# Remote-controlled walking bee that breathes mist

**Who and why**
- A toy brand sells it under its own name and has it made under contract.
- Children from six up want a creature that seems alive. It walks about, beats its wings, glows, buzzes and breathes mist.

**What it does**
- Six legs and two wings move whenever it travels.
- Cool, visible mist leaves the mouth, and no puddle forms on the floor.
- The brand supplies the 2.4 GHz handset. It has two travel keys: one runs the bee straight ahead, the other backs it and turns it about.

**Targets**
- 100,000 a year; a cheap product
- At most 320 mm wide, 280 mm long and 110 mm high
- At most 420 g
- At least 0.4 m/s on hard indoor floors; carpet is not required
- Turns about on a clear floor 1 m across
- 20 minutes' play per charge with everything on
- At least 5 ml of usable water

**Rough use**
- A child leans on the top of its back with 50 N.
- A child holds a leg while it runs; the drive must survive.
- The tank gets overfilled; water must stay away from cell and circuits.

**Must fit**
- The brand's battery pack: 14.5 x 52.5 mm lithium cell, 3.7 V, 500 mAh, with a two-pin plug of 2.5 mm pitch
- Toy safety to EN 71-1 and EN IEC 62115: the cell is reached only with a tool, and the fastener stays with its cover

**The maker**
- A plastics moulder with assembly benches
- Every sideways-moving core in a mould needs a reason.
- Assembly is by hand, so each piece must go in within plain sight.

## Design

## What has to happen at once

The pack holds 3.7 V x 0.5 Ah = 1.85 Wh, so 20 minutes allows 5.5 W. Motor, mist, radio, lamps and sound together draw about 1.2 A, or 4.5 W.

I plan on a weight of 3.6 N. Rolling resistance at 5 % is then 0.18 N. The heavier cases are the 50 N lean, a held leg and an overfilled tank.

## Legs that seem to walk

| Choice | Option | At the brief's limits | Result |
|---|---|---|---|
| Travel | Walk on the legs | Feet swing 29.5 mm; two steps a turn at 2.8 Hz give 0.16 m/s, and 0.4 m/s needs 6.8 Hz | Loses |
| | Wheels under the belly, legs swing clear | 0.49 m/s | Chosen |
| Steering | Two motors | A second 18 g motor, gear train and driver, for a handset with two travel keys | Loses |
| | One motor, a ratchet and a free wheel with stops | Straight ahead, turns in reverse | Chosen |
| Reduction | Two stages, 9:1 | 7.3 mN m at the axle; legs take 5.6 and rolling 2.5 | Loses |
| | Three stages, 27:1 | 19.7 mN m | Chosen |
| Mist | Pump and spray nozzle | At 0.5 ml a squirt, 5 ml is gone in ten squirts, and it wets the floor | Loses |
| | Vibrating disc on a wick | 1.4 W | Chosen |

Two 28 mm wheels on a 68 mm track stand under the front of the abdomen. A 12 mm free wheel carries the thorax. The ankles clear the floor by just under 8 mm.

## One motor for wheels, legs and wings

A 130-size motor gives 1 mN m at 9,000 rpm. Three 10:30 pairs of module 0.5 bring the axle to 333 rpm: π x 28 mm x 333 / 60 = 0.49 m/s. A 12:24 pair of module 0.6 turns the crank shaft at half that speed.

| Axis | Needs | Gets |
|---|---|---|
| Wheel axle | 2.5 mN m rolling + 5.6 for the legs | 1 x 27 x 0.9³ = 19.7 mN m |
| Crank shaft | 2 sliders x 2 N x 2.5 mm = 10 mN m (2 N is an estimate) | Up to the clutch's 18 mN m |
| Hip | 1.4 mN m to swing an 8 g leg | (2 N - 2 x 0.14 N) / 4 x 20 mm = 8.6 mN m |
| Wing | Under 2 mN m, or 0.14 N at its 14.2 mm lever (estimate) | Its share of the slider's 2 N |

With the lean 3 mm ahead of the axle, each wheel takes about 24 N. At the front edge of the back's top, 10 mm ahead, the free wheel takes 50 N x 10 / 79 = 6 N besides its share of the weight. The weakest section is 2.5 mm thick and 10.7 mm from the wheel's middle: 257 N mm gives 168 MPa. At the side edge of the top, 9 mm off the middle, one wheel takes 50 N x 43 / 68 = 32 N and under 2 N of weight: 34 N x 10.7 mm gives 237 MPa. Doubled for the sharp shoulder, that is 474 MPa; boron steel hardened to class 8.8 yields at 640 MPa. Sleeves on the gearbox bring the bearings out to 16.8 mm from the middle and shorten the overhang.

## Six legs from two cranks

Two cranks half a turn apart drive two stacked sliders. The upper one works the front and rear legs and the wings, the lower one the middle legs in opposition. A throw of 2.5 mm on 20 mm levers swings each leg 7.2° each way; the wings swing 10°. At full swing, neighbouring legs still clear each other by nearly 3 mm, less the play in their hips.

A held leg would load the gear teeth, so the crank gear drives through six 45° ridges under a spring. The spring presses with 0.85 N/mm x 4 mm = 3.4 N. With friction at 0.2, the clutch slips at 3.4 x 1.5 x 3.5 mm = 18 mN m.

## Turning with two keys

The right wheel is fast on the axle. The left one is driven through a sprung face ratchet, which grips going forward and may lag in reverse. Going forward, the free wheel trails and the bee runs straight.

In reverse, the free wheel swings round until a lug meets one of two stops, 20° askew. Both stops turn the bee the same way. Its axle is 85 mm behind the swivel and the trail is 6 mm, so the ring's radius is 216 mm on one stop and 251 mm on the other. The inner wheel then turns at about three quarters of the outer one's speed.

## Mist in front, water kept there

The tank holds about 8 ml. The wick's lower edge is 6.5 mm above the tank's floor, so some 1.3 ml stays behind. A silicone boot holds the 16 mm disc by its rim, and a spring presses the wick to it.

The filler neck rises through the head in an O-ring squeezed by a fifth, so an overflow runs off outside. Water that does get in meets a 3 mm dam and two 3 mm drains. Cell and board are in the abdomen.

## Cell, board and leads

The cell has its own bay behind the axle. Its door has two hooked tabs and a captive M2.5 screw in a steel nut. The battery lead passes a 7.6 x 6 mm window in the bay's ceiling. Leads plug into one board; those to disc and head lie on the open hip plate, between fences that keep them off the wing pins. A loop lets the head be lifted off.

Motor, cell, battery plug, switch, speaker, disc, wick, lamps, gear pins, axle clip, O-ring, screws and the door's nut and washer are bought.

## How the pieces are made

At 100,000 a year, moulds pay for themselves.

| Pieces | Material | Process and what it asks |
|---|---|---|
| Chassis, abdomen, thorax cover, hip plate, jaw | ABS | Moulded, straight pull, walls mostly 1.8 mm; abdomen, cover and jaw painted gold |
| Head | ABS | Moulded; three slides, because mouth and eye sockets face outward |
| Legs, hips, sting, antennae, wheels, door, nozzle, disc clamp, wing holders and clamps | ABS | Moulded; one slide cores each leg, another the sting, as their hollows open across the mould's pull; sting painted |
| Gearbox halves, tank and lid | ABS | Moulded; one slide forms the filler neck, another the holes in the lid's foot; the lid is welded on |
| Eyes, flank lenses | Red PC | Moulded |
| Gears, clutch, ratchet hub and dog, cranks, sliders, wing levers, free wheel and fork | Acetal | Moulded; gears gated clear of the tooth flanks; side cores form the lower slider's closed slot and the fork's cheeks |
| Axle, crank shaft | 23MnB4 | Cold headed, knurled, hardened |
| Free wheel's pin and spindle | C10C | Cold headed |
| Wings | PET film, 0.3 mm | Die cut |
| Tyres; boot and filler plug | TPE; silicone | Moulded |
| Springs | Spring steel; stainless for the wick | Coiled |
| Board | FR4 | Printed circuit |

Both drive shafts are stepped, so each hub passes only thinner lengths on its way to its own seat.

## Order of assembly

1. Fill the gearbox's right half with motor, gears and shafts, and close it. Add cranks, ratchet, wheels and lower slider.
2. Put free wheel, switch, speaker, jaw and gearbox into the chassis, then the board.
3. Lay in the legs, upper slider, hip plate and wing levers, each in plain view.
4. Mount the tank unit and plug in its lead and the head's; close head and thorax.
5. Drop in the door nut, close the abdomen and press on the wings. Cell and door come last.

For service, the wings are pulled off their posts, as they reach over the abdomen. Then the shells unscrew from below: the abdomen first, then the thorax cover.

## Check against the brief

| Target | Verdict |
|---|---|
| 320 x 280 x 110 mm | Met: 284 x 251 x 95 mm |
| 420 g | To be tested: the budget is 330 g, the pieces add up to nearer 365 g |
| 0.4 m/s on hard floors | Met: 0.49 m/s |
| Turn within 1 m | To be tested: the outer foot sweeps a circle of 0.81 m, but floor grip alters the ring |
| 20 minutes | Met on a new, full cell: 0.5 Ah / 1.2 A = 25 minutes; 20 minutes need 0.4 Ah, so the brand must say how long its pack keeps 80 % of its capacity |
| 5 ml usable | Met: about 7 ml |
| 50 N lean | To be tested: the axle holds; roof and mounting ears are unproven, and at the rear edge of the back's top, 7 mm behind the axle, the bee tips on to its pan; the strength of all three must be worked out |
| Held leg | Missed: at the end of a crank's stroke the clutch can't relieve a rigid hip; to be tested once the hips are changed, as the first weak spot below demands |
| Overfilled tank | To be tested |
| Legs and wings move whenever it travels | Met: one gear train drives wheels and cranks |
| Visible mist, no puddle | To be tested |
| Pack; cell behind a tool, captive fastener | Met: the bay leaves 53 x 15.4 x 15.4 mm for the cell, the plug's pitch is 2.5 mm, and a washer keeps the door's screw on the door |
| Handset | To be tested with the brand's own |
| EN 71-1 and EN IEC 62115 | Missed: a finger between two legs can be hurt; all else to be tested, with the new hips |
| Cheap at 100,000 a year | Not costed: moulds, bought parts and bench time must be priced before release |
| Each piece goes in within plain sight | To be tried by hand, above all closing the gearbox and the abdomen |

I accept these weak spots, all but the first and the last:
- A foot bears an estimated 20 N sideways and 10 N upward, less than a hand's full force. With a crank at the end of its stroke, the clutch can't relieve the leg. Before release, the rigid hips must be changed to give way, sideways and upward, before a leg breaks or a finger between two legs is hurt. Still to be worked out are the spring or catch in each hip, the room for the leg to move aside and its way back. The hip has to hold against the drive's 8.6 mN m, yet yield before the foot bears 20 N sideways or 10 N upward; how much sooner, for a finger's sake, needs a trial. The model still has the rigid hips.
- The belly pan clears the floor by only 3.5 mm, so carpet stops the bee.
- There is no straight reverse.
- A push behind the axle tips the bee back on to its pan. Whether the pan bears the 50 N lean is still open; if not, it needs thicker walls or ribs.

design.py (build123d, millimetres) builds the pieces and their assembly, and ends with product, the parts list, where each made piece names the folder of its shop programs. Its other words: bodies: what moves as one, the first standing still; joins: how the copies of a body hold; joints: a tree, each at 0 in the pose drawn; holds_by: the pair that keeps a setting, or hand, or load; flexible: thin and springy; stops: copies that meet at the end of a range; loops: pins that close a linkage; couples: gears, screws, belts and cables; followers: pushed along until they touch; rolls: how it runs on the floor; springs: their two ends; cables: drawn only; order: each copy with the way it comes from, and how far; show: about six seconds of the product at work; along: threaded on before the wire is fixed; yearly: how many are made in a year; spec: the ratings, loads, sizes and flows of such a product; turn: leaves its place by turning; drives: what moves each axis. Part 1 of 3:

FILE: design.py
import functools
import math
from bisect import bisect

from build123d import *

# Radio-controlled spray bee. x is its left, y its tail; the middle hips stand at y = 0.
SUB, CUT = Mode.SUBTRACT, Mode.INTERSECT
SIDES = (1, -1)
ALONG_Y = Plane((0, 0, 0), (1, 0, 0), (0, -1, 0))  # x and z across, heights run toward the nose

# Mouldings and screws
WALL = 1.8
DRAFT = 0.6
ETCH = 0.45  # depth of the panel lines
LEAD = 0.5  # lead-in of pins and their holes
TIGHT, SNUG, PUSH_ON = 0.08, 0.04, 0.06  # interference of acetal hubs, of ABS and thin walls, and of the wing holders
PILOT, CLEAR, BOSS = 1.8, 2.6, 5  # for 2.3 mm tapping screws
TOWER, TOWER_BORE = 7.6, 5
RIM, BELLY, TUMBLE = 21, 13, 5  # seam of the shells, underside, and how far the belly draws in
KEEL = 3.5  # underside of the wheel housings

# Abdomen: y, half width at the rim, then x and z of flank, ledge and roof edge, and the ridge's height
ABDOMEN = [
    (22, 27, 25.5, 53, 21, 57, 17, 62, 63),
    (30, 32, 30.5, 58, 23.5, 62, 19.5, 70.5, 71.5),
    (38, 36, 34.5, 61, 26, 65, 21.5, 76, 77),
    (52, 41.5, 39.5, 63, 30, 68, 25, 81, 82.5),
    (74, 45, 43, 61.5, 33, 68, 28, 82, 85),
    (88, 45.5, 43.5, 58, 34, 65, 29, 79, 82),
    (100, 44.5, 42.5, 54, 33.5, 61, 28.5, 73.5, 77),
    (112, 42, 40, 49.5, 32.5, 55.5, 27, 66.5, 70),
    (124, 37, 35.5, 44, 29.5, 49, 24.5, 57, 60.5),
    (134, 29, 28, 38.5, 24, 42, 20, 46.5, 49.5),
    (140, 21.5, 21, 34.5, 18, 37, 15, 39.5, 41.5),
]
WAIST, TAIL = ABDOMEN[0][0], ABDOMEN[-1][0]
SEGMENTS = (38, 52, 75, 88, 100, 112, 123)
HUMP = [[(17.5, 51, 80), (15.5, 80, 81)], [(10.5, 56, 89), (8.5, 73, 90)]]  # foot and top, front and rear corner
RING_D, RING_PITCH, RING_Y, BACK_RING_Y = 10, 14.5, 45, 88
LEDGE_PANELS, REAR_SEAM = [[(23.3, 25.5), (26.3, 25.5), (31.6, 35.5), (26.6, 35.5)], [(32, 56), (38.5, 56), (40.5, 71), (34.5, 71)]], 13
TAIL_PLATE, TAIL_PLATE_H = [(8, 122), (17, 133), (14, 139)], 3
FLANK_LENS = (101, 131, 38)  # from y, to y, top
STING_Z, STING_NECK, STING_BORE = 29, 10.4, 8.4
STING = [(6.5, 0.2), (6.5, 4), (8, 8), (8.4, 12), (7.3, 16), (5.2, 22), (3, 26.5)]  # radius, length
ABDOMEN_SCREWS = [(28, 43, 47), (16, 129, 41)]  # x, y, top of the tower
KEEPER_W, KEEPER_L, KEEPER_T = 5.4, 4, 1  # bar, stem and wall of the T posts under the roof

# Thorax: y, half width, shoulder x and z, ridge
THORAX = [(-24.8, 24, 15, 60, 62), (-15, 30, 17, 65, 66.5), (0, 30, 17.5, 66.5, 68), (14, 28.5, 17, 66, 67.5), (21.8, 25.5, 16, 61.5, 63)]
NECK = -25
THORAX_SEAM = [(-30, 47), (-15, 55), (30, 55)]  # y, z
SPINE = [(6.5, -24.8), (7, -6), (9.5, -2), (9.5, 16)]
VENTS, FLANK_RIBS = (0, 6.5), (-7, 6)
DECK = 37.6  # underside of the hip plate
DECK_SCREWS, DECK_SEAT, DECK_NECK = [(17.5, -22), (17.5, 22)], 28.4, 4.8  # through tower and deck into the cover
WIRE_WAY = 51  # top of the openings in neck and waist

# Head: a dome about an upright axis, radius and height
HEAD_Y, FACE_Y = -37, -51
DOME = [(37, RIM), (36.4, 37), (34.4, 50), (31, 58), (26, 65), (16.5, 70), (0, 72)]
CROWN = [  # y, then x and z from the temple to the parting
    (-25.5, [(27, 49), (26, 59), (20.5, 65), (9, 67.5)]),
    (-29, [(30, 49), (28, 62), (22.5, 70), (9, 74)]),
    (-39, [(30, 49), (27.5, 65), (22.5, 74), (9, 76.5)]),
    (-50, [(27, 49), (25.5, 61), (23.5, 66), (9, 71)]),
]
CREST = [(10.5, -26.5), (10.3, -52), (9.8, -62), (5.8, -67.5)]
CHEEK = [(25, 62), (16.5, 63), (15, 59), (16, 51), (19, 49), (27.5, 57.5)]  # x, z
SHIELD = [(0, 48), (10, 51), (6.5, 33)]
FACE_LINES = [[(28, 49), (18, 43), (17.3, 26)], [(32, 40), (17.8, 37.5)]]
MOUTH_Z, MOUTH_D, NOZZLE_L, MOUTH_LAMP_Z, LAMP_SEAT = 29, 10.8, 7.4, 39.5, 3.05
EYE = [(26.5, -41, 69.5), (25, -51.5, 65), (28, -59.5, 47), (35.5, -46.5, 35), (36.5, -33, 39), (35.5, -27.5, 54), (31.5, -31, 62)]
EYE_PEAKS = [(35.5, -49.5, 59.5), (36.5, -52, 49), (39, -45.5, 41.5), (39.5, -34.5, 45), (38.5, -32, 55), (35.5, -40.5, 63)]
EYE_SEAT = Plane((28.5, -43, 52), z_dir=(1, -0.33, 0.3))
EYE_PEGS, EYE_PEG = [(-41, 61), (-45, 43)], 2.45  # y, z and diameter
HEAD_SCREW = (15.5, -33.5, 55)
ANTENNA_AT, ANTENNA_SPLAY, ANTENNA_PEG = (15.5, -43, 73.5), 15, 4.4
PEG_L = 5.5
JAW = [(37, -25.2), (39.2, -36), (41.5, -51), (29.5, -62.5)]
MANDIBLE = [(23, -66), (20.7, -79), (10.7, -83), (10, -80), (13, -78), (12, -76), (14, -74.5), (13, -70)]
JAW_PLATE, JAW_GAP = 2, 12.5
JAW_PINS = (31.3, -45)

# Legs, in the leg's own plane: reach from the hip, height
HIP_X, HIP_PITCH, SPLAY, HIP_LEVER = 24, 13.5, 17, 20
HIP_POST, HIP_Z, HIP_HUB, HIP_PIN, HIP_TIP = 4, 27, 10, 4, 6.6
LEG_KEYS = [(4, 10.3, 1.5), (17, 21, 2.6)]  # from, to and half width of the tapered keys in the leg
KNEE, KNEE_R, ANKLE, ANKLE_R = (44, 45.5), 8.3, (91, 13.3), 5.3
LEG_W, FOOT_W = 11, 9
THIGH = [(7, 31), (7, 39.5), (36, 51), (44, 49), (44, 38), (35, 37.5), (22, 31)]
SHIN = [  # reach, top, bottom, half width
    (47, 54, 36, 4.8), (51, 51.5, 33.5, 4.8), (56, 48, 32.5, 4.8), (63, 43, 26.5, 4.7), (73, 35.5, 23, 4.5), (86, 26, 14.8, 4.2), (94, 20.4, 13, 4.1), (100, 17.1, 13, 0.8),
]
CUFF = [(44, 37.5), (44, 48), (53, 47.5), (54, 32.7), (51, 33)]
FOOT = [(90, 10), (90, 18), (94, 18.4), (116, 13.9), (116, 11), (96, 9.5)]
TOE = [(103, 13), (104, 17.8), (118, 14.9), (118, 11.4)]
LEG_SCREW, LEG_SEAT = 13, 31

# Wings, seen from above: the left one
WING_AT, WING_DROOP, WING_RISE = (24.5, -12), 0.11, 0.2
WING_PLANE = Plane((*WING_AT, 67), x_dir=(1, 0, -WING_DROOP), z_dir=(WING_DROOP, -WING_RISE, 1))
WING_FRONT = [(32, -5), (55, 10), (75, 28), (93, 52), (105, 74), (112, 91), (114, 100)]
WING_BACK = [(114, 100), (111, 101), (104, 96), (83, 84), (68, 73), (59, 65)]
WING_LOBE = [(59, 65), (52, 67.5), (47, 66), (37, 53), (29, 36), (24, 19), (21.5, 4), (22, -6)]
WING_T, WING_PEGS, WING_PEG = 0.3, [(26.8, -1), (28.5, 7)], 3
HOLDER = [(20, -16), (30, -15.5), (32.5, -6), (36.5, 8.5), (24, 14), (19.5, 2)]
WING_CLAMP = [(23.2, -3.8), (29.5, -4.2), (32.3, 9.4), (25.6, 10.6)]
HOLDER_T, COLLAR_TOP, COLLAR_FOOT = 4.5, 62, 54
WING_LEVER, SPINDLE, WING_PIN, WING_FOOT = 14.2, 5, 3, 41.2
WING_KEY = (4, 1.4, 68)  # diameter, flat and top of the post's end

# Drive: three stages of 10:30 to the axle, 12:24 on to the cranks; places are y, z
MODULE, PINION_Z, WHEEL_Z, PINION_BORE = 0.5, 10, 30, 1.95
CRANK_MODULE, TAKE_OFF_Z, CRANK_Z = 0.6, 12, 24
SHIFT, BACKLASH, FACE = 0.3, 0.07, 2.5
STAGE = MODULE * (PINION_Z + WHEEL_Z) / 2
CRANK_STAGE = CRANK_MODULE * (TAKE_OFF_Z + CRANK_Z) / 2
TYRE_D, TYRE_W, RIM_D, TRACK = 28, 7, 22.4, 68
AXLE = (66, TYRE_D / 2)
SECOND = (AXLE[0] + 8, AXLE[1] + 6)
FIRST = (SECOND[0], SECOND[1] + STAGE)
MOTOR = (FIRST[0], FIRST[1] + STAGE)
CRANK = (AXLE[0] - 4, AXLE[1] + math.sqrt(CRANK_STAGE**2 - 4**2))
SHAFT, RUNS, GRIP_L = 2, 0.15, 7  # pins, play of a running bore, length of a knurl
AXLE_D, HUB_SEAT, WHEEL_PIN, GEAR_SEAT, AXLE_COLLAR, COLLAR_T = 3, 2.5, 2.3, 3.2, 4.6, 1
CRANK_D, CRANK_FLAT, CLUTCH_SEAT, CRANK_MIDDLE, CRANK_COLLAR = 2.5, 0.85, 2.7, 3.8, 5.4
MOTOR_X, GEAR_X, GEAR_STEP = -10.5, -8.5, 3.5
CASE_IN, CASE_OUT = 10, 11.8
CASE = [(52, 5.6), (86.3, 5.6), (86.3, 50), (62, 50), (52, 39)]
CASE_SCREWS, CASE_BOSS = [(55.8, 9.4), (82.5, 9.4), (56.8, 38.5)], 5.8
CASE_EARS, EAR_Z, EAR_T = (47.4, 89.8), 20.6, 2.4
PIN_L, PIN_SEAT = 22, 2.05
THROW, CRANK_PIN, CRANK_T, PLAY = 2.5, 3.5, 4, 0.2
YOKE_REACH = THROW + CRANK_PIN / 2 + 0.35
STROKE = 1.5  # how far the sliders stand from mid-stroke
LOWER_Z, LEVER_Z, LEVER_T, UPPER_Z, SLIDER_T = 28.4, 31.1, 3.6, 34.9, 2.5
LOWER_W, UPPER_W, GUIDES, YOKE_X = 17, 21, (-21, 27), 16.3
YOKE_RIB_X, YOKE_RIB_TOP, YOKE_LIFT = YOKE_X + 1.1, UPPER_Z + SLIDER_T + 3.5, 0.5  # the upper slider's rib, and the room over it
RATCHET_H, RATCHET_R, DOG_L, HUB_FLANGE = 1.2, 5.6, 4.2, 1.5
SPLINE_CORE, SPLINE_R, SPLINE_W = 4.8, 3.35, 1.4
SLEEVE_X = 16.8  # end of the axle's bearings
WHEEL_X, HUB_X, CRANK_X = (TRACK - TYRE_W) / 2, SLEEVE_X + 0.2, CASE_OUT + 0.2
RATCHET_PITCH, RATCHET_ROOT, RATCHET_TURN = 60, 0.2, 1  # degrees a tooth, height of its root, degrees of play
DOG_LIFT = RATCHET_H * RATCHET_TURN / RATCHET_PITCH
DOG_X = WHEEL_X - RATCHET_H - 2 * RATCHET_ROOT - DOG_LIFT - 0.02
AXLE_END, CRANK_END, CASE_END = WHEEL_X + TYRE_W - 1, CRANK_X + CRANK_T - 0.8, CASE_IN - 0.2
CLIP = (1.9, 4.5, 0.5)  # DIN 6799: groove, outside, thickness
WHEEL_STOP, CLIP_GROOVE = 0.8, (CLIP[0], AXLE_END + 0.1, AXLE_END + 0.65)  # depth of the right wheel's shoulder, groove for the left one's clip
CLUTCH_X, CLUTCH_H, CLUTCH_R = 4.5, 0.6, (2.7, 4.3)
# springs: outside, wire, fitted length, free length, working coils
CLUTCH_SPRING = (5, 0.5, CLUTCH_X - FACE + CASE_END - COLLAR_T, 14.8, 8)
RATCHET_SPRING = (8.6, 0.6, DOG_X - DOG_L - HUB_X - HUB_FLANGE, 8.6, 4)
CASTER_Y, CASTER_D, CASTER_RIM, CASTER_W, TRAIL = AXLE[0] - 85, 12, 8.2, 4.4, 6
CASTER_Z, CASTER_ROOF, CASTER_TOP, WELL_R = CASTER_D / 2, 17, 26.5, 12.8
FORK_W, BRIDGE_TOP, FORK_HUB, LUG_W, THRUST_D, SWIVEL_D = 8.4, 14.5, 11.6, 2, 4.4, 3
STEER = 20
PAN, PAN_TUMBLE = (40.4, 48.5, 88.8, 8.5), 10.4  # half width, from y, to y, lower edge; how far it draws in to the keel

# Electrics and water
BAY = (29, 95, 121, 30.2)  # half width, from y, to y, ceiling
CELL_D, CELL_L, PLUG_L = 14.5, 52.5, 26  # 14500 cell with its protection board, SM plug
CELL_AT, PLUG_Y, DOOR_TABS = (102.8, 22.1), 116.4, (-14, 14)
DOOR_SCREW, NUT_Z, NAIL_NOTCH = (4, 126.5), 18.4, (-12, -4)  # off the middle, so that the door fits one way only
NUT_BOSS_TOP = NUT_Z + 3
BOARD_L, BOARD_W, BOARD_T, BOARD_R, BOARD_Y, BOARD_Z, BOARD_HOLES = 62, 35, 1.6, 2, 106.5, 38.4, 54
SWITCH_Y, SWITCH_Z, SWITCH_HOLES, SWITCH_EAR, SWITCH_TRAVEL = 36, 17.8, 20, 2.5, 3
SPEAKER_Y, SPEAKER_D, SPEAKER_Z = 10, 27, 15.8
TAIL_LAMP = (34.5, 101, 27)
TANK_FRONT, TANK_L, TANK_WALL = -57.5, 12.5, 1.5
TANK = [(11, 18), (11, 58), (6.5, 64)]  # x, z
FILL_Y, FILL_D, PLUG_SEAT = -50.8, 5, 70.3
FILL_NECK, FILL_SHOULDER, FILL_COLLAR = 7.2, 66.5, 9.6  # for an O-ring 7 x 1.5, squeezed by a fifth
WELD_RIDGE = 0.35
TANK_SCREW, TANK_FOOT = (6, -37.5), 21.4
DRAINS, DRAIN_D = (FILL_Y, -63), 3
DISC_D, DISC_T, WICK_D, WICK_L = 16, 0.7, 6, 8
BOOT_D, BOOT_LIP, BOOT_T, BOOT_BEAD, BOOT_ROOM = 19, 13.6, 3, 0.5, 3.4  # its beads are squeezed by 0.6 in all
DISC_Y, CLAMP_Y = TANK_FRONT - (BOOT_ROOM - DISC_T) / 2, TANK_FRONT - BOOT_ROOM
CLAMP_SCREW_X, CLAMP_T, CLAMP_BOSS, SPOUT_L, SPOUT_GAP = 12.8, 2, 5, 6, 0.4
WICK_SPRING = (5, 0.3, TANK_FRONT + TANK_L - DISC_Y - WICK_L, 8, 4)

LEG_SWING = math.degrees(math.asin(THROW / HIP_LEVER))
LEG_TURN = math.degrees(math.asin(STROKE / HIP_LEVER))
WING_TURN = math.degrees(math.atan(STROKE / WING_LEVER))


def both(half):
    """A symmetric outline from its right half."""
    return [*half, *((-p[0], *p[1:]) for p in half[::-1] if p[0])]


def pairs(places):
    return [(side * p[0], *p[1:]) for p in places for side in SIDES]


def polar(r, angle):
    return r * math.cos(math.radians(angle)), r * math.sin(math.radians(angle))


def oblong(x0, x1, y0, y1):
    return [(x0, y0), (x1, y0), (x1, y1), (x0, y1)]


def grown(points, by):
    """A polygon with every side moved outward."""
    turn = math.copysign(1, sum(a[0] * b[1] - a[1] * b[0] for a, b in zip(points, [*points[1:], points[0]])))
    ways = [Vector(b[1] - a[1], a[0] - b[0]).normalized() * turn for a, b in zip(points, [*points[1:], points[0]])]
    return [tuple(Vector(*p) + (m + n) * (by / (1 + m.dot(n))))[:2] for p, m, n in zip(points, [ways[-1], *ways], ways)]


def skin(rings, ruled=True):
    return Solid.make_loft([Wire.make_polygon(ring) for ring in rings], ruled)


def prism(points, start, end, draft=0.0, plane=Plane.XY):
    """A polygon at its size at start, which opens by the draft toward end."""
    far = grown(points, abs(end - start) * math.tan(math.radians(draft)))
    return skin([[plane.from_local_coords((*p, h)) for p in ring] for ring, h in ((points, start), (far, end))])


def slab(points, width, draft=DRAFT, plane=Plane.XZ):
    """A polygon drafted to both sides of its plane."""
    face = grown(points, -width / 2 * math.tan(math.radians(draft)))
    return skin([[plane.from_local_coords((*p, h)) for p in ring] for ring, h in ((face, -width / 2), (points, 0), (face, width / 2))])


def rod(at, d, start, end, draft=0.0, plane=Plane.XY):
    """A boss or core pin of diameter d at start, which opens by the draft toward end."""
    base, length = Plane(plane.from_local_coords((*at, start)), z_dir=plane.z_dir * (end - start)), abs(end - start)
    return Solid.make_cone(d / 2, d / 2 + length * math.tan(math.radians(draft)), length, base) if draft else Solid.make_cylinder(d / 2, length, base)


def pilot(at, mouth, end, plane=Plane.XY):
    """The cored hole for a tapping screw."""
    return rod(at, PILOT, mouth, end, -0.5, plane)


def turned(profile, plane=Plane.XY):
    """A body of revolution about the plane's normal, from (radius, height) corners."""
    return Solid.revolve(Face(Wire.make_polygon([plane.from_local_coords((r, 0, h)) for r, h in profile])), 360, Axis(plane.origin, plane.z_dir))


def peg(at, d, root, tip, lead=LEAD, draft=0.0, plane=Plane.XY):
    """A pin with a lead-in at its tip; with a negative lead, a hole with one at its mouth."""
    r, back = d / 2 + abs(tip - root) * math.tan(math.radians(draft)), math.copysign(lead, root - tip)
    return turned([(0, root), (d / 2, root), (r, tip + back), (r - lead, tip), (0, tip)], Plane(plane.from_local_coords((*at, 0)), plane.x_dir, plane.z_dir))


def dee(d, flat, root, tip, lead):
    """The same on the axis, with a flat toward -x."""
    back = math.copysign(lead, root - tip)
    return peg((0, 0), d, root, tip, lead) & prism([(-flat, root), (-flat, tip + back), (lead - flat, tip), (d, tip), (d, root)], -d, d, plane=Plane.XZ)


def stroke(points, width):
    """The outline of a line of that width."""
    ways = [Vector(b[1] - a[1], a[0] - b[0]).normalized() for a, b in zip(points, points[1:])]
    steps = [(m + n) * (width / 2 / (1 + m.dot(n))) for m, n in zip([ways[0], *ways], [*ways, ways[-1]])]
    return [tuple(Vector(*p) + s)[:2] for p, s in zip(points, steps)] + [tuple(Vector(*p) - s)[:2] for p, s in zip(points, steps)][::-1]


def frame_line(points, start, end, width=0.7, plane=Plane.XY):
    return prism(points, start, end, plane=plane) - prism(grown(points, -width), start - 1, end + 1, plane=plane)


def ring(at, d, bore, start, end, plane=Plane.XY):
    return rod(at, d, start, end, plane=plane) - rod(at, bore, start, end, plane=plane)


def mirrored(shape):
    return shape.mirror(Plane.YZ)


def station(rows, y):
    """A row between the given ones, on a smooth curve through them."""
    k = min(max(bisect([r[0] for r in rows], y) - 1, 0), len(rows) - 2)
    before, a, b, after = rows[max(k - 1, 0)], rows[k], rows[k + 1], rows[min(k + 2, len(rows) - 1)]
    h = b[0] - a[0]
    t = (y - a[0]) / h
    return [(1 + 2 * t) * (1 - t) ** 2 * q + t * t * (3 - 2 * t) * r + h * t * (1 - t) * ((1 - t) * (r - p) / (b[0] - before[0]) - t * (s - q) / (after[0] - a[0])) for p, q, r, s in zip(before, a, b, after)]


def abdomen_section(y, inset=0.0, foot=RIM):
    """The faceted outline at y, moved in square to the skin."""
    (_, rim, xf, zf, xl, zl, xr, zr, top), ahead = station(ABDOMEN, y), station(ABDOMEN, y + 0.5)
    wide, high = (inset * math.hypot(1, 2 * (new - old)) for new, old in ((ahead[1], rim), (ahead[8], top)))
    half = [(rim - wide + (rim - xf) * (RIM - foot) / (zf - RIM), foot), (xf - wide, zf - 0.6 * high), (xl - 0.8 * wide, zl - 0.8 * high), (xr - 0.7 * wide, zr - high), (xr / 2, top - (top - zr) / 4 - high)]
    points = [Vector(x, y, z) for x, z in both(half)]
    roof = Edge.make_three_point_arc(points[3], (0, y, top - high), points[6])
    return Wire([*(Edge.make_line(points[k], points[k + 1]) for k in (0, 1, 2)), roof, *(Edge.make_line(points[k], points[(k + 1) % 10]) for k in (6, 7, 8, 9))])


@functools.cache
def abdomen_form(inset=0.0):
    """The abdomen as a solid, so far under its skin; it runs on below the rim."""
    y0, y1 = WAIST + inset, TAIL - inset
    return Solid.make_loft([abdomen_section(y0 + (y1 - y0) * k / 15, inset, RIM - 2 - abs(inset)) for k in range(16)])


def hump_form(inset=0.0):
    return skin([[(x, y, z - inset) for x, y, z in both([(a[0] - 0.6 * inset, a[1] + 0.6 * inset, a[2]), (b[0] - 0.6 * inset, b[1] - 0.6 * inset, b[2])])] for a, b in HUMP])


def segment_groove(y):
    """The V groove between two plates of the abdomen."""
    waist = Solid.make_loft([abdomen_section(y + step, inset, RIM - 3) for step, inset in ((-1.2, -0.8), (0, 0.55), (1.2, -0.8))], True)
    return prism(oblong(-60, 60, y - 1, y + 1), RIM - 1, 95) - waist


def above(z):
    return prism(oblong(-200, 200, -200, 200), z, 200)


def abdomen_ends(inset=0.0):
    """What lies between the abdomen's drafted end walls."""
    return prism([(WAIST + inset, RIM - 5), (WAIST + inset + 0.8, 95), (TAIL - inset - 1.6, 95), (TAIL - inset, RIM - 5)], -60, 60, plane=Plane.YZ)


def abdomen_notches():
    """Openings in the rim: at the waist, for the sting, and for the flank lenses."""
    (y0, y1, top), neck = FLANK_LENS, STING_NECK / 2 + 0.1
    waist = prism(oblong(-21, 21, WAIST - 1, WAIST + 4), WIRE_WAY, RIM - 1, 2)
    sting = prism(oblong(-neck, neck, TAIL - 4, TAIL + 1), STING_Z + neck, RIM - 1, DRAFT)
    return [waist, sting, *(prism(oblong(s * 25, s * 50, y0, y1), top, RIM - 1, 1) for s in SIDES)]


def keeper(x, y, foot):
    """A T post from the abdomen's roof down to its foot."""
    w, t = KEEPER_W / 2, KEEPER_T / 2
    return prism([(x + u, y + v) for u, v in both([(w, -t), (w, t), (t, t), (t, KEEPER_L)])], foot, 95, 0.5)


def make_abdomen():
    with BuildPart() as shell:
        add(abdomen_form())
        add([segment_groove(y) for y in SEGMENTS], mode=SUB)
        # tail plate
        add(prism(both(TAIL_PLATE), 80, 35, 2) & abdomen_form(-TAIL_PLATE_H))
        # three rings on the band, two on the back, and the panel in the waist's slope
        lines = [ring((k * RING_PITCH, RING_Y), RING_D, RING_D - 1.4, 65, 95) for k in (-1, 0, 1)]
        lines += [ring((0, BACK_RING_Y), RING_D, RING_D - 1.4, 65, 95), ring((0, 107), 4, 2.4, 60, 95)]
        lines += [frame_line(both([(11, 23.5), (7.5, 33)]), 55, 85), frame_line([(-4, 24.8), (4, 24.8), (0, 31)], 55, 85, 0.6)]
        # sunk panels on the ledges, and the seams along the rear plates
        lines += [prism([(s * x, y) for x, y in panel], 50, 85) for panel in (*LEDGE_PANELS, oblong(REAR_SEAM - 0.5, REAR_SEAM + 0.5, SEGMENTS[4], SEGMENTS[6] - 1.5)) for s in SIDES]
        add([line - abdomen_form(ETCH) for line in lines], mode=SUB)
        add(hump_form())
        brow = Plane((0, *[(a + b) / 2 for a, b in zip(HUMP[0][0][1:], HUMP[1][0][1:])]), (1, 0, 0), (0, HUMP[0][0][2] - HUMP[1][0][2], HUMP[1][0][1] - HUMP[0][0][1]))
        add([ring((6.5 * k, 1.6), 4, 2.6, -0.2, 1, brow) for k in (-1, 0, 1)], mode=SUB)
        add(prism([(-3, 71.5), (3, 71.5), (0, 67)], 89.3, 95), mode=SUB)
        add(abdomen_ends(), mode=CUT)
        add(above(RIM), mode=CUT)
        under_plate = prism(grown(both(TAIL_PLATE), -WALL), 80, 30, 2) & abdomen_form(WALL - TAIL_PLATE_H)
        # one post keeps the upper slider's open yoke down on its crank pin, the other the door's nut in its pocket
        keepers = [keeper(YOKE_RIB_X, CRANK[0], YOKE_RIB_TOP + YOKE_LIFT), keeper(*DOOR_SCREW, NUT_BOSS_TOP + 0.2)]
        add([room - keepers for room in (abdomen_form(WALL) & abdomen_ends(WALL), under_plate & abdomen_ends(WALL + 0.1), hump_form(WALL))], mode=SUB)
        add(abdomen_notches(), mode=SUB)
        for x, y, z in pairs(ABDOMEN_SCREWS):
            add(rod((x, y), BOSS, z, 85, DRAFT) & abdomen_form(WALL / 2))
            add(pilot((x, y), z, z + 18) & abdomen_form(WALL), mode=SUB)
    return shell.part


def make_flank_lens_left():
    y0, y1, top = FLANK_LENS
    with BuildPart() as lens:
        add(prism(oblong(y0, y1 - 0.1, RIM, top - 0.1), 24, 50, -DRAFT, Plane.YZ) & abdomen_form())
        add([segment_groove(y) for y in SEGMENTS if y0 < y < y1], mode=SUB)
        add(abdomen_form(WALL + 0.6), mode=SUB)
        # flange behind the shell's wall
        add((prism(oblong(y0 - 1.7, y1 + 1, RIM, top + 1.5), 24, 50, -DRAFT, Plane.YZ) & abdomen_form(WALL + 0.15)) - abdomen_form(WALL + 1.25))
    return lens.part


def make_sting():
    """Along z from the abdomen's end wall."""
    with BuildPart() as sting:
        with BuildSketch(Plane.XZ):
            with BuildLine():
                Polyline((0, STING[0][1]), *STING[:2])
                Spline(STING[1:])
                RadiusArc(STING[-1], (0, 28.3), -3.4)
                Line((0, 28.3), (0, STING[0][1]))
            make_face()
        revolve(axis=Axis.Z)
        add(rod((0, 21), 2.4, 4.8, 8, 10, Plane.XZ), mode=SUB)  # dimple on its back
        add(slab(oblong(-STING_NECK / 2, STING_NECK / 2, -2.6, 0.3), STING_NECK))
        add(slab(oblong(-7.2, 7.2, -4, -2.4), STING_NECK))
        add(turned([(0, -5), (STING_BORE / 2, -5), (STING_BORE / 2 - 0.2, 16), (1.5, 25), (0, 25)]), mode=SUB)
    return sting.part


def thorax_form(inset=0.0):
    """The cover as a solid; a room runs out at both ends and below."""
    rings = []
    for k, (y, w, xs, zs, top) in enumerate(THORAX):
        y += inset * ((k == len(THORAX) - 1) - (k == 0))
        half = [(w + 0.3 - inset, 43 - inset), (w - 0.1 - inset, 57 - 0.5 * inset), (xs - 0.4 * inset, zs - 1.1 * inset), (8, top - 1.1 * inset)]
        rings.append([(x, y, z) for x, z in both(half)])
    return skin(rings)


def over_seam():
    return prism([*THORAX_SEAM, (30, 95), (-30, 95)], -50, 50, plane=Plane.YZ)


def cover_ends():
    return prism(oblong(-40, 40, THORAX[0][0] + 0.05, THORAX[-1][0] - 0.05), 47, 75, -DRAFT)


def make_thorax_cover():
    with BuildPart() as cover:
        add(thorax_form())
        add(prism(both(SPINE), 75, 55, 3) & thorax_form().moved(Pos(0, 0, 0.8)))
        add(over_seam(), mode=CUT)
        add(cover_ends(), mode=CUT)
        add([rod(at, 10, COLLAR_TOP, 55.5, 1) for at in pairs([WING_AT])])
        add(thorax_form(WALL), mode=SUB)
        # vents, and the sunk triangle behind them
        with BuildSketch(Plane.XY.offset(75)):
            with Locations([(0, y) for y in VENTS]):
                SlotOverall(12.5, 2.2)
        extrude(amount=-7.5, mode=SUB)
        add(prism([(-3, 14.5), (3, 14.5), (0, 10.5)], 67.9, 75, 3), mode=SUB)
        # wing bearings
        add([rod(at, 7.4, COLLAR_FOOT, COLLAR_TOP - 0.5, DRAFT) for at in pairs([WING_AT])])
        add([rod(at, 7.8, COLLAR_TOP, 75, 3) for at in pairs([WING_AT])], mode=SUB)
        add([peg(at, SPINDLE + 0.3, COLLAR_TOP, COLLAR_FOOT, -LEAD, -0.5) for at in pairs([WING_AT])], mode=SUB)
        # the screw bosses stand on the deck; the rear ones reach under the abdomen's wall
        for at in pairs(DECK_SCREWS):
            boss = rod(at, BOSS - 0.2, DECK + WALL, 75, DRAFT)
            add([boss & thorax_form(WALL / 2) & cover_ends(), boss - above(WIRE_WAY - 1)])
            add(pilot(at, DECK + WALL, WIRE_WAY - 2.5) if at[1] > 0 else pilot(at, DECK + WALL, 70) - (above(57) - thorax_form(WALL)), mode=SUB)
    return cover.part


def thorax_plan(inset=0.0, past=0.0):
    """The flanks moved in, and run on past both ends."""
    flank = [Vector(w, y) for y, w, *_ in THORAX]
    for end, near in ((0, 1), (-1, -2)):
        way = flank[end] - flank[near]
        flank[end] += way * ((past + inset) / abs(way.Y))
    return grown(both([(p.X, p.Y) for p in flank]), -inset)


def hips():
    return [(side * HIP_X, k * HIP_PITCH) for side in SIDES for k in (-1, 0, 1)]


def make_hip_plate():
    """The thorax's flanks, and the deck that keeps hips and sliders down."""
    with BuildPart() as plate:
        add(prism(thorax_plan(), 55, DECK, -1))
        add(prism(thorax_plan(WALL, 2), DECK + WALL, 56, 1), mode=SUB)
        add(over_seam(), mode=SUB)
        # ribs on the flanks
        for y in FLANK_RIBS:
            w = station(THORAX, y)[1]
            add([skin([[(s * (w - 1.6), y - b, z), (s * (w + out), y - b / 3, z), (s * (w + out), y + b / 3, z), (s * (w - 1.6), y + b, z)] for z, b, out in ((DECK + 2, 1.5, -1), (55, 4, 0.6))]) for s in SIDES])
        add([rod(at, 6.4, DECK, DECK + WALL) for at in pairs(DECK_SCREWS) if at[1] > 0])
        # pivots of the wing levers
        for at in pairs([WING_AT]):
            add([rod(at, 8.6, DECK + 1, WING_FOOT), peg(at, WING_PIN, WING_FOOT, WING_FOOT + 6.5, draft=-0.5)])
        # fences that keep the wires off the wing pins
        add([prism(oblong(s * 5.2, s * 6.4, WING_AT[1] - 6, WING_AT[1] + 6), DECK + 9, DECK + 1, DRAFT) for s in SIDES])
        add([peg(at, HIP_POST, DECK + WALL, DECK, -LEAD) for at in hips()], mode=SUB)
        with BuildSketch(Plane.XY.offset(DECK)):
            with Locations(pairs(DECK_SCREWS)):
                Circle(CLEAR / 2)
            with Locations(pairs([(WING_AT[0] - WING_LEVER, WING_AT[1])])):
                SlotCenterToCenter(2 * THROW + 1, 5, rotation=90)
        extrude(amount=WALL, mode=SUB)
    return plate.part


@functools.cache
def dome_form(inset=0.0):
    points = [Vector(r, 0, z) for r, z in DOME]
    ways = [(b - a).normalized() for a, b in zip([points[0], *points[:-2]], points[1:])] + [Vector(-1, 0, 0)]
    points = [p + Vector(-w.Z, 0, w.X) * inset for p, w in zip(points, ways)]
    foot = points[0] - ways[0] * (2 + abs(inset))
    side = Edge.make_spline([foot, *points[1:]], [ways[0], ways[-1]])
    face = Face(Wire([side, *Wire.make_polygon([points[-1], (0, 0, foot.Z), foot], close=False).edges()]))
    return Solid.revolve(face, 360, Axis.Z).moved(Pos(0, HEAD_Y, 0) * Rot(0, 0, 90))


def crown_form(inset=0.0):
    rings = []
    for k, (y, half) in enumerate(CROWN):
        y += inset * ((k == len(CROWN) - 1) - (k == 0))
        rings.append([*((x + inset * (1 if n == 3 else -1), y, z - 1.3 * inset * (n > 1)) for n, (x, z) in enumerate(half)), (half[-1][0] - 0.6 + inset / 2, y, half[0][1])])
    return skin(rings)


def nape(inset=0.0):
    """What lies ahead of the head's drafted rear wall."""
    return prism([(NECK - inset, RIM - 8), (NECK - inset - 0.8, 85), (-90, 85), (-90, RIM - 8)], -50, 50, plane=Plane.YZ)


def beyond_eye_seat(inset=0.0, reach=40):
    return prism(oblong(-60, 60, -60, 60), -inset, reach, plane=EYE_SEAT)


def on_eye_seat(y, z, lift=0.0):
    o, n = EYE_SEAT.origin, EYE_SEAT.z_dir
    return (o.X + (lift - n.Y * (y - o.Y) - n.Z * (z - o.Z)) / n.X, y, z)


def eye_socket():
    return prism(grown([p[1:] for p in EYE], 0.4), 15, 50, 1, Plane.YZ) & beyond_eye_seat()


@functools.cache
def head_room(inset=WALL):
    room = (dome_form(inset) + crown_form(inset) + mirrored(crown_form(inset))) & nape(inset)
    return room - beyond_eye_seat(inset) - mirrored(beyond_eye_seat(inset))


def antenna_place(side):
    x, y, z = ANTENNA_AT
    return Pos(side * x, y, z) * Rot(0, 0, side * ANTENNA_SPLAY - 90)


def head_notches():
    """The seat on the jaw, and the way for sliders and wires."""
    seat = prism(both([(JAW_GAP, -50), (JAW_GAP, -110), (70, -110), (70, 0)]), RIM - 1, RIM + JAW_PLATE)
    return [seat, prism(oblong(-20, 20, NECK - 3.5, NECK + 1), WIRE_WAY, RIM, 2)]


def mouth_holes():
    return [rod((0, z), d, 69, 80, plane=ALONG_Y) for z, d in ((MOUTH_Z, MOUTH_D + 0.2), (MOUTH_LAMP_Z, LAMP_SEAT))]


def make_head():
    x, y, z = HEAD_SCREW
    with BuildPart() as head:
        add(dome_form())
        # panel lines, then the raised cheeks, shield and crest
        add([prism(stroke([(s * u, v) for u, v in line], 1.2), -FACE_Y, 80, plane=ALONG_Y) - dome_form(ETCH + 0.1) for line in FACE_LINES for s in SIDES], mode=SUB)
        cheeks = [[(s * u, v) for u, v in CHEEK] for s in SIDES]
        add([prism(grown(cheek, 1.2), -FACE_Y, 80, plane=ALONG_Y) - dome_form(ETCH) for cheek in cheeks], mode=SUB)
        add([prism(plate, 80, -FACE_Y, 0.5, ALONG_Y) & dome_form(-0.7) for plate in (both(SHIELD), *cheeks)])
        add([crown_form(), mirrored(crown_form())])
        add(prism(both(CREST), 77, 53, 1) & dome_form(-2))
        add(prism(grown(both(CREST), -2.6), 53, 77, 1) - dome_form(-1.2), mode=SUB)
        add(nape(), mode=CUT)
        add(above(RIM), mode=CUT)
        add(head_room(), mode=SUB)
        add([eye_socket(), mirrored(eye_socket())], mode=SUB)
        add(head_notches(), mode=SUB)
        for side in SIDES:
            at = (side * ANTENNA_AT[0], ANTENNA_AT[1])
            add(rod(at, 9.8, ANTENNA_AT[2] - PEG_L, 77, DRAFT) & head_room(WALL / 2))
            add(rod(at, 7.4, ANTENNA_AT[2] - 1.5, 85, 3), mode=SUB)
            add(prism(grown(oblong(*[-ANTENNA_PEG / 2, ANTENNA_PEG / 2] * 2), 0.06), -1.4, -PEG_L - 1, -DRAFT).moved(antenna_place(side)), mode=SUB)
            add(rod((side * x, y), BOSS, z, 77, DRAFT) & head_room(WALL / 2))
            add(pilot((side * x, y), z, z + 16), mode=SUB)
            for spot, d in [(tuple(EYE_SEAT.origin)[1:], LAMP_SEAT), *((p, EYE_PEG + 0.12) for p in EYE_PEGS)]:
                add(rod(spot, d, side * (on_eye_seat(*spot)[0] - 3), side * 45, plane=Plane.YZ), mode=SUB)
        # seat of the fill plug, and under it the collar that seals on the tank's neck
        add(rod((0, FILL_Y), FILL_COLLAR + 3, FILL_SHOULDER - 1, 73, DRAFT) & dome_form(WALL / 2))
        add([peg((0, FILL_Y), FILL_COLLAR, PLUG_SEAT - 1.6, FILL_SHOULDER - 1, -LEAD), rod((0, FILL_Y), FILL_NECK + 0.3, 65, 75)], mode=SUB)
        add([rod((0, FILL_Y), 10, PLUG_SEAT, 77, 3), prism(oblong(-2.3, 2.3, FILL_Y - 9, FILL_Y), PLUG_SEAT, 77, 3)], mode=SUB)
        add([*mouth_holes(), rod((0, MOUTH_LAMP_Z), 5.2, 73.1, 80, 5, ALONG_Y)], mode=SUB)
    return head.part


@functools.cache
def eye_form(size=1.0):
    """The cut gem of the eye, shrunk about the middle of its seat."""
    foot = [on_eye_seat(y, z, (size - 1) * 3) for y, z in grown([p[1:] for p in EYE], 0.3)]
    centre = EYE_SEAT.origin
    return ConvexPolyhedron([centre + (Vector(p) - centre) * size for p in (*foot, *EYE, *EYE_PEAKS)], mode=Mode.PRIVATE)


def make_eye_left():
    _, y, z = EYE_SEAT.origin
    with BuildPart() as eye:
        add(eye_form())
        add(eye_form(0.87), mode=SUB)
        # the facets of a compound eye are studs on the inside
        for row in range(-2, 3):
            for column in range(5 - abs(row)):
                spot = (y + 5.4 * (column - (4 - abs(row)) / 2), z + 4.9 * row)
                if math.dist(spot, (y, z)) > 1 and min(math.dist(spot, p) for p in EYE_PEGS) > 4:
                    wall = max(v.X for v in (rod(spot, 0.1, 0, 50, plane=Plane.YZ) & eye_form(0.87)).vertices())
                    add(rod(spot, 2, wall - 1, wall + 7, 20, Plane.YZ) & eye_form(0.95))
        for spot in EYE_PEGS:
            seat = on_eye_seat(*spot)[0]
            add(rod(spot, EYE_PEG, seat - 2.4, seat + 0.6, plane=Plane.YZ))
            add(rod(spot, EYE_PEG, seat + 0.6, 45, 1, Plane.YZ) - (beyond_eye_seat(-1.5) - eye_form(0.95)))
    return eye.part


def make_jaw():
    outer = DOME[0][0]
    with BuildPart() as jaw:
        add(rod((0, HEAD_Y), 2 * outer + 3.2, RIM + 5, RIM, 1))
        for side in SIDES:
            block = [(side * x, y) for x, y in (*JAW, (20, -50), (20, JAW[0][1]))]
            add(skin([[(*p, z) for p in grown(block, by)] for z, by in ((RIM, 0), (30.5, -0.3), (36, -4))]))
            claw = [(side * x, y) for x, y in MANDIBLE]
            add(prism(claw, RIM, 27.5, -1))
            add(prism([(side * x, y) for x, y in ((20.3, -71), (19.1, -77.8), (15, -79.4), (15.8, -73))], RIM, 25.8, -1), mode=SUB)
        add(rod((0, HEAD_Y), 2 * outer + 0.3, RIM + JAW_PLATE, 45, DRAFT), mode=SUB)
        with BuildSketch(Plane.XY.offset(RIM)):
            with Locations((0, HEAD_Y)):
                Circle(outer - 7)
            Polygon(*oblong(-50, 50, NECK - 3.8, 10), align=None, mode=SUB)
            Polygon(*oblong(-JAW_GAP - 0.2, JAW_GAP + 0.2, -76, -50), align=None)
            with Locations(pairs([JAW_PINS])):
                Circle(1.3)
            with Locations(pairs(DECK_SCREWS[:1])):
                Circle(TOWER / 2 + 0.5)
        extrude(amount=JAW_PLATE, mode=SUB)
        add(prism(oblong(-JAW_GAP - 0.2, JAW_GAP + 0.2, -76, -50), RIM + JAW_PLATE, 35, DRAFT), mode=SUB)
        add(prism(oblong(-50, 50, JAW[0][1] - 0.2, 10), RIM, 45, DRAFT), mode=SUB)
    return jaw.part


def make_antenna():
    """In the x-z plane, from its socket forward."""
    knuckle = (6.5, 15.5)
    with BuildPart() as antenna:
        with BuildSketch(Plane.XZ) as blade:
            with BuildLine():
                Spline((7, 20.6), (14, 21.8), (24, 21.3), (33.5, 19.5))
                ThreePointArc((33.5, 19.5), (37, 14.5), (33, 9.8))
                Polyline((33, 9.8), (28, 9.8), (24, 13.5), (8, 13), (7, 20.6))
            make_face()
        extrude(amount=2.4, both=True)
        dent = [(13, 15), (13, 19.8), (24, 19.6), (32.5, 18), (35, 14.5), (32.5, 11.5), (28.8, 11.5), (24.8, 15.2)]
        add([prism(dent, s * 1.3, s * 3, 5, Plane.XZ) for s in SIDES], mode=SUB)
        add([rod((31.3, 14.8), 3.6, s * 0.8, s * 3, 10, Plane.XZ) for s in SIDES], mode=SUB)
        add([rod(knuckle, 10, s * 2.9, 0, 3, Plane.XZ) for s in SIDES])
        add([rod(knuckle, 6.6, s * 1.5, s * 3, 20, Plane.XZ) for s in SIDES], mode=SUB)
        add(slab([(-2, 2), (1.5, 12.5), (6.5, 11.5), (8, 5.5), (2.5, 1)], 4, 8))
        add(turned([(0, -1.5), (3.2, -1.5), (3.4, 0), (2.8, 2.2), (1.5, 3.4), (0, 3.4)]))
        add(prism(oblong(*[-ANTENNA_PEG / 2, ANTENNA_PEG / 2] * 2), -1.4, -PEG_L, -DRAFT))
    return antenna.part


def leg_hollows():
    """The hollow under thigh, shin and foot, the socket for the hip's key, and the screw's hole."""
    roof = [(15.5, 40.6), (37, 49.2), (43, 53.3), (50, 49), (93, 15.8), (112, 12.9)]
    lean, w = math.tan(math.radians(DRAFT)), 2.5
    ends = {0: -0.4, len(roof) - 1: 0.4}
    hollow = skin([[(r, -w, z), (r, w, z), (r + ends.get(k, 0), w + z * lean, 0), (r + ends.get(k, 0), -w - z * lean, 0)] for k, (r, z) in enumerate(roof)])
    _, end, half = LEG_KEYS[0]
    socket = prism(oblong(6, end + 0.2, -half, half), LEG_SEAT, 37, -DRAFT) + prism(oblong(6, end + 0.2, -half, half), LEG_SEAT, 0, DRAFT)
    return [hollow, socket, rod((LEG_SCREW, 0), PILOT, 0, LEG_SEAT + 8.5)]


def make_leg():
    """Along x from its hip."""
    with BuildPart() as leg:
        add([slab(THIGH, LEG_W - 0.6, 2), slab(CUFF, LEG_W - 0.2, 2)])
        add(skin([[(r, t, z) for t, z in both([(0, top), (w / 2, top - 0.1), (w, top - 3), (w, low + 0.15), (0, low)])] for r, top, low, w in SHIN]))
        add([slab(FOOT, FOOT_W, 3), slab(TOE, 4.2, 3)])
        # knee and ankle are false pivots
        add([rod(KNEE, 2 * KNEE_R, s * (LEG_W / 2 + 0.3), 0, 2, Plane.XZ) for s in SIDES])
        add([rod(KNEE, 21.5, s * 3.4, 0, 4, Plane.XZ) for s in SIDES])
        add([rod(ANKLE, 2 * ANKLE_R, s * (FOOT_W / 2 + 0.4), 0, 2, Plane.XZ) for s in SIDES])
        # pointed panel on the shin; framed ribs and a stud on the thigh
        (r0, z0, *_), (r1, z1, *_) = SHIN[0], SHIN[-2]
        back = Plane((r0, 0, z0), (r1 - r0, 0, z1 - z0), (z0 - z1, 0, r1 - r0))
        add(prism([(7.5, 0), (12, -1.9), (50, -1.7), (55, 0), (50, 1.7), (12, 1.9)], 0.9, -1, 10, back))
        ribs = [oblong(r, r + 1.4, 31.5 + 0.5 * (r - 22), 39 + 0.5 * (r - 22)) for r in (22, 24.6, 27.2, 29.8)]
        ribs += [[(22, z), (31.2, z + 4.1), (31.2, z + 5.1), (22, z + 1)] for z in (31.3, 38.4)]
        add([prism(rib, -LEG_W / 2 - 0.3, LEG_W / 2 + 0.3, plane=Plane.XZ) for rib in ribs])
        add(rod((29, 0), 2, 48.9, 47.3, 10))
        add(leg_hollows(), mode=SUB)
    return leg.part


def hip_lever(bend):
    """About its post: the arm that carries the leg along x, and the lever whose pin a slider works."""
    hub, reach, top = HIP_HUB / 2, LEG_KEYS[-1][1], LEVER_Z + LEVER_T
    inward = Plane.XY.rotated((0, 0, 180 - bend))
    with BuildPart() as lever:
        add(rod((0, 0), HIP_HUB - 0.2, DECK - 0.2, HIP_Z, DRAFT))
        add(prism(both([(hub - 0.3, 0), (hub - 0.6, LEG_SCREW), (3.4, reach + 0.5)]), LEG_SEAT, HIP_Z, DRAFT, Plane.XY.rotated((0, 0, -90))))
        add(rod((LEG_SCREW, 0), 9.6, LEG_SEAT, HIP_Z, DRAFT))
        add(rod((LEG_SCREW, 0), 9.4, 23.5, HIP_Z, DRAFT))
        # the screw draws the leg down on two tapered keys, which leave it no play
        for start, end, half in LEG_KEYS:
            add(skin([[(*p, LEG_SEAT + h) for p in grown(oblong(start, end, -half, half), -less)] for h, less in ((0, 0), (5.2, 0.055), (5.6, 0.45))]))
        add(rod((LEG_SCREW, 0), TOWER_BORE + 0.6, LEG_SEAT - WALL, 23, DRAFT), mode=SUB)
        add(rod((LEG_SCREW, 0), CLEAR, 23, LEG_SEAT + 1), mode=SUB)
        with BuildSketch(inward.offset(LEVER_Z)):
            Polygon((0, 0.15 - hub), (4, 0.15 - hub), (HIP_LEVER, -HIP_TIP / 2), (HIP_LEVER, HIP_TIP / 2), (4, hub - 0.15), (0, hub - 0.15), align=None)
            with Locations((HIP_LEVER, 0)):
                Circle(HIP_TIP / 2)
        extrude(amount=LEVER_T, taper=DRAFT)
        # front and rear pins stand up into the upper slider, the middle ones down into the lower
        add(peg((HIP_LEVER, 0), HIP_PIN, *((top, UPPER_Z + SLIDER_T) if bend else (LEVER_Z, LOWER_Z)), plane=inward))
        add(peg((0, 0), HIP_POST + 0.02, DECK, HIP_Z, -LEAD, 0.5), mode=SUB)
    return lever.part


def make_hip_straight():
    return hip_lever(0)


def make_hip_left_bent():
    return hip_lever(SPLAY)


def make_hip_right_bent():
    return hip_lever(-SPLAY)


def on_wing(x, y, lift=0.0):
    o, n = WING_PLANE.origin, WING_PLANE.z_dir
    return Vector(x, y, o.Z + (lift - n.X * (x - o.X) - n.Y * (y - o.Y)) / n.Z)


def wing_flat(points):
    return [tuple(WING_PLANE.to_local_coords(on_wing(*p)))[:2] for p in points]


def make_wing():
    """Flat film; turned over, it is the right wing."""
    with BuildPart() as wing:
        with BuildSketch() as film:
            with BuildLine():
                for edge in (WING_FRONT, WING_BACK, WING_LOBE):
                    Spline(wing_flat(edge))
                Line(*wing_flat([WING_LOBE[-1], WING_FRONT[0]]))
            make_face()
            fillet([film.vertices().sort_by_distance((*p, 0))[0] for p in wing_flat([WING_BACK[0], WING_BACK[-1]])], 2)
            with Locations(wing_flat(WING_PEGS)):
                Circle(WING_PEG / 2 + 0.15, mode=SUB)
        extrude(amount=WING_T)
    return wing.part


def wing_slab(points, levels):
    """A body on the wing's slope: each level is a lift and how far the outline grows there."""
    return skin([[on_wing(*p, lift) for p in grown(points, by)] for lift, by in levels])


def make_wing_holder_left():
    with BuildPart() as holder:
        add(wing_slab(HOLDER, [(WING_T, 0), (2.6, -0.1), (HOLDER_T, -1.3)]))
        add(wing_slab(grown(HOLDER, -2.6), [(HOLDER_T - ETCH, 0), (6, 0.1)]) - wing_slab(grown(HOLDER, -3.3), [(3, 0.1), (7, 0)]), mode=SUB)
        add(rod(WING_AT, 7.2, COLLAR_TOP + 0.1, 69, 1))
        add(prism(oblong(-4.2, 4.6, -1.2, 1.2), COLLAR_TOP + 2, 68.5, 1).moved(Pos(*WING_AT)))
        d, flat, top = WING_KEY
        add(dee(d - PUSH_ON, flat - PUSH_ON / 2, top + 0.3, COLLAR_TOP + 0.1, -0.3).moved(Pos(*WING_AT) * Rot(0, 0, WING_TURN)), mode=SUB)
        add([rod(p, WING_PEG, on_wing(*p, -2.6).Z, on_wing(*p, 2).Z) for p in WING_PEGS])
    return holder.part


def make_wing_clamp_left():
    with BuildPart() as clamp:
        add(wing_slab(WING_CLAMP, [(0, 0), (-2.2, -0.2)]))
        add([rod(p, WING_PEG + 0.12, 55, 85) for p in WING_PEGS], mode=SUB)
    return clamp.part

def make_wing_lever():
    """It stands on the deck's pin and rises through the cover to carry the wing; the fork points along -x."""
    foot, (d, flat, top) = WING_FOOT + 0.05, WING_KEY
    with BuildPart() as lever:
        with BuildSketch(Plane.XY.offset(foot)):
            Polygon(*((y, x) for x, y in both([(2.6, 0), (2.2, -8), (3.4, -10), (3.4, -WING_LEVER - 2.4)])), align=None)
        extrude(amount=2.4)
        # the slot's lead-in faces the slider's pin
        with BuildSketch(Plane.XY.offset(foot)) as slot:
            with Locations((-WING_LEVER - 2, 0)):
                SlotCenterToCenter(5, WING_PIN + PLAY)
        extrude(amount=2.4, mode=SUB)
        extrude(offset(slot.sketch, LEAD, mode=Mode.PRIVATE), LEAD, taper=45, mode=SUB)
        add([rod((0, 0), 6.2, COLLAR_FOOT - 0.2, foot, DRAFT), rod((0, 0), SPINDLE, COLLAR_FOOT - 0.2, COLLAR_TOP + 0.1, -0.5)])
        add(dee(d, flat, COLLAR_TOP, top, 0.4))
        add([peg((0, 0), WING_PIN + 0.05, foot + 8, foot, -0.3, 0.5), rod((0, 0), 2.2, foot + 7, COLLAR_TOP - 2, -1)], mode=SUB)
    return lever.part


def other_hand(make):
    with BuildPart() as piece:
        add(make())
        mirror(about=Plane.YZ, mode=Mode.REPLACE)
    return piece.part


def make_eye_right():
    return other_hand(make_eye_left)


def make_flank_lens_right():
    return other_hand(make_flank_lens_left)


def make_wing_holder_right():
    return other_hand(make_wing_holder_left)


def make_wing_clamp_right():
    return other_hand(make_wing_clamp_left)


def belly_outline(z, inset):
    """The plan of abdomen, thorax and head at one height."""
    r, nape_y = DOME[0][0] - 0.5 - inset, NECK - 0.3 - inset / 3
    ys = [WAIST + 1 + (TAIL - inset - WAIST - 1) * k / 10 for k in range(11)]
    flank = [(station(ABDOMEN, y)[1] - inset * (1 + 0.45 * (k / 10) ** 4), y) for k, y in enumerate(ys)]
    middle = [(math.sqrt(r**2 - (nape_y - HEAD_Y) ** 2), nape_y), (THORAX[0][1] - inset, nape_y + 0.2), *((w - 0.5 - inset, y) for y, w, *_ in THORAX[1:-1]), flank[0]]
    edges = [Edge.make_line((*flank[-1], z), (-flank[-1][0], flank[-1][1], z)), Edge.make_three_point_arc((*middle[0], z), (0, HEAD_Y - r, z), (-middle[0][0], nape_y, z))]
    for side in SIDES:
        edges += [Edge.make_spline([Vector(side * x, y, z) for x, y in flank]), *Wire.make_polygon([(side * x, y, z) for x, y in middle], close=False).edges()]
    return Wire(edges)


@functools.cache
def belly_form(inset=0.0):
    """The tub, with the pan round the wheels; a room runs out at the top."""
    levels = [(BELLY + inset, TUMBLE + 0.5 * inset), (RIM - 3 + 0.4 * inset, 0.15 + inset), (RIM + bool(inset), inset)]
    w, y0, y1, z = PAN
    plan = both([(w - 2, y0), (w, y0 + 2), (w + 1, y1)])
    steps = [(KEEL + inset, -0.15, PAN_TUMBLE - 0.8 * inset), (z + 0.6 * inset, 0, 0), (RIM - 2 + bool(inset), 0.35, 0)]
    pan = skin([[(x - math.copysign(narrower, x), y, h) for x, y in grown(plan, by - inset)] for h, by, narrower in steps])
    return Solid.make_loft([belly_outline(*level) for level in levels], True) + pan


def bay_outline(by=0.0):
    return grown(oblong(-BAY[0], BAY[0], BAY[1], BAY[2]), by)


def lead_hole(by=0.0):
    """In the bay's ceiling: it passes the JST PHR-2 plug, 5.8 x 4.5, of the cell's lead."""
    return grown(oblong(0.6 - BAY[0], 8.2 - BAY[0], PLUG_Y - 3, PLUG_Y + 3), by)


def wheel_slots(by=0.0):
    return [grown(oblong(x - TYRE_W / 2, x + TYRE_W / 2, AXLE[0] - 13.4, AXLE[0] + 13.4), 0.8 + by) for x in (-TRACK / 2, TRACK / 2)]


def door_outline(by=0.0):
    (w, y0, y1, _), (x, y) = BAY, DOOR_SCREW
    flank = [(w - 2, y1 + 1), (w + 1, y1 - 3), (w + 1, y0 - 2)]
    return grown([*both(flank), (x - 6, y1 + 1), (x - 4, y + 4), (x + 4, y + 4), (x + 6, y1 + 1)], by)


def nail_notch(by=0.0):
    return grown(oblong(*NAIL_NOTCH, BAY[2] + 0.2, BAY[2] + 3.6), by)


def hexagon(flats):
    return [polar(flats / math.sqrt(3), 60 * k) for k in range(6)]


def chassis_towers():
    return pairs([*ABDOMEN_SCREWS, HEAD_SCREW, *((*p, DECK_SEAT + WALL) for p in DECK_SCREWS)])
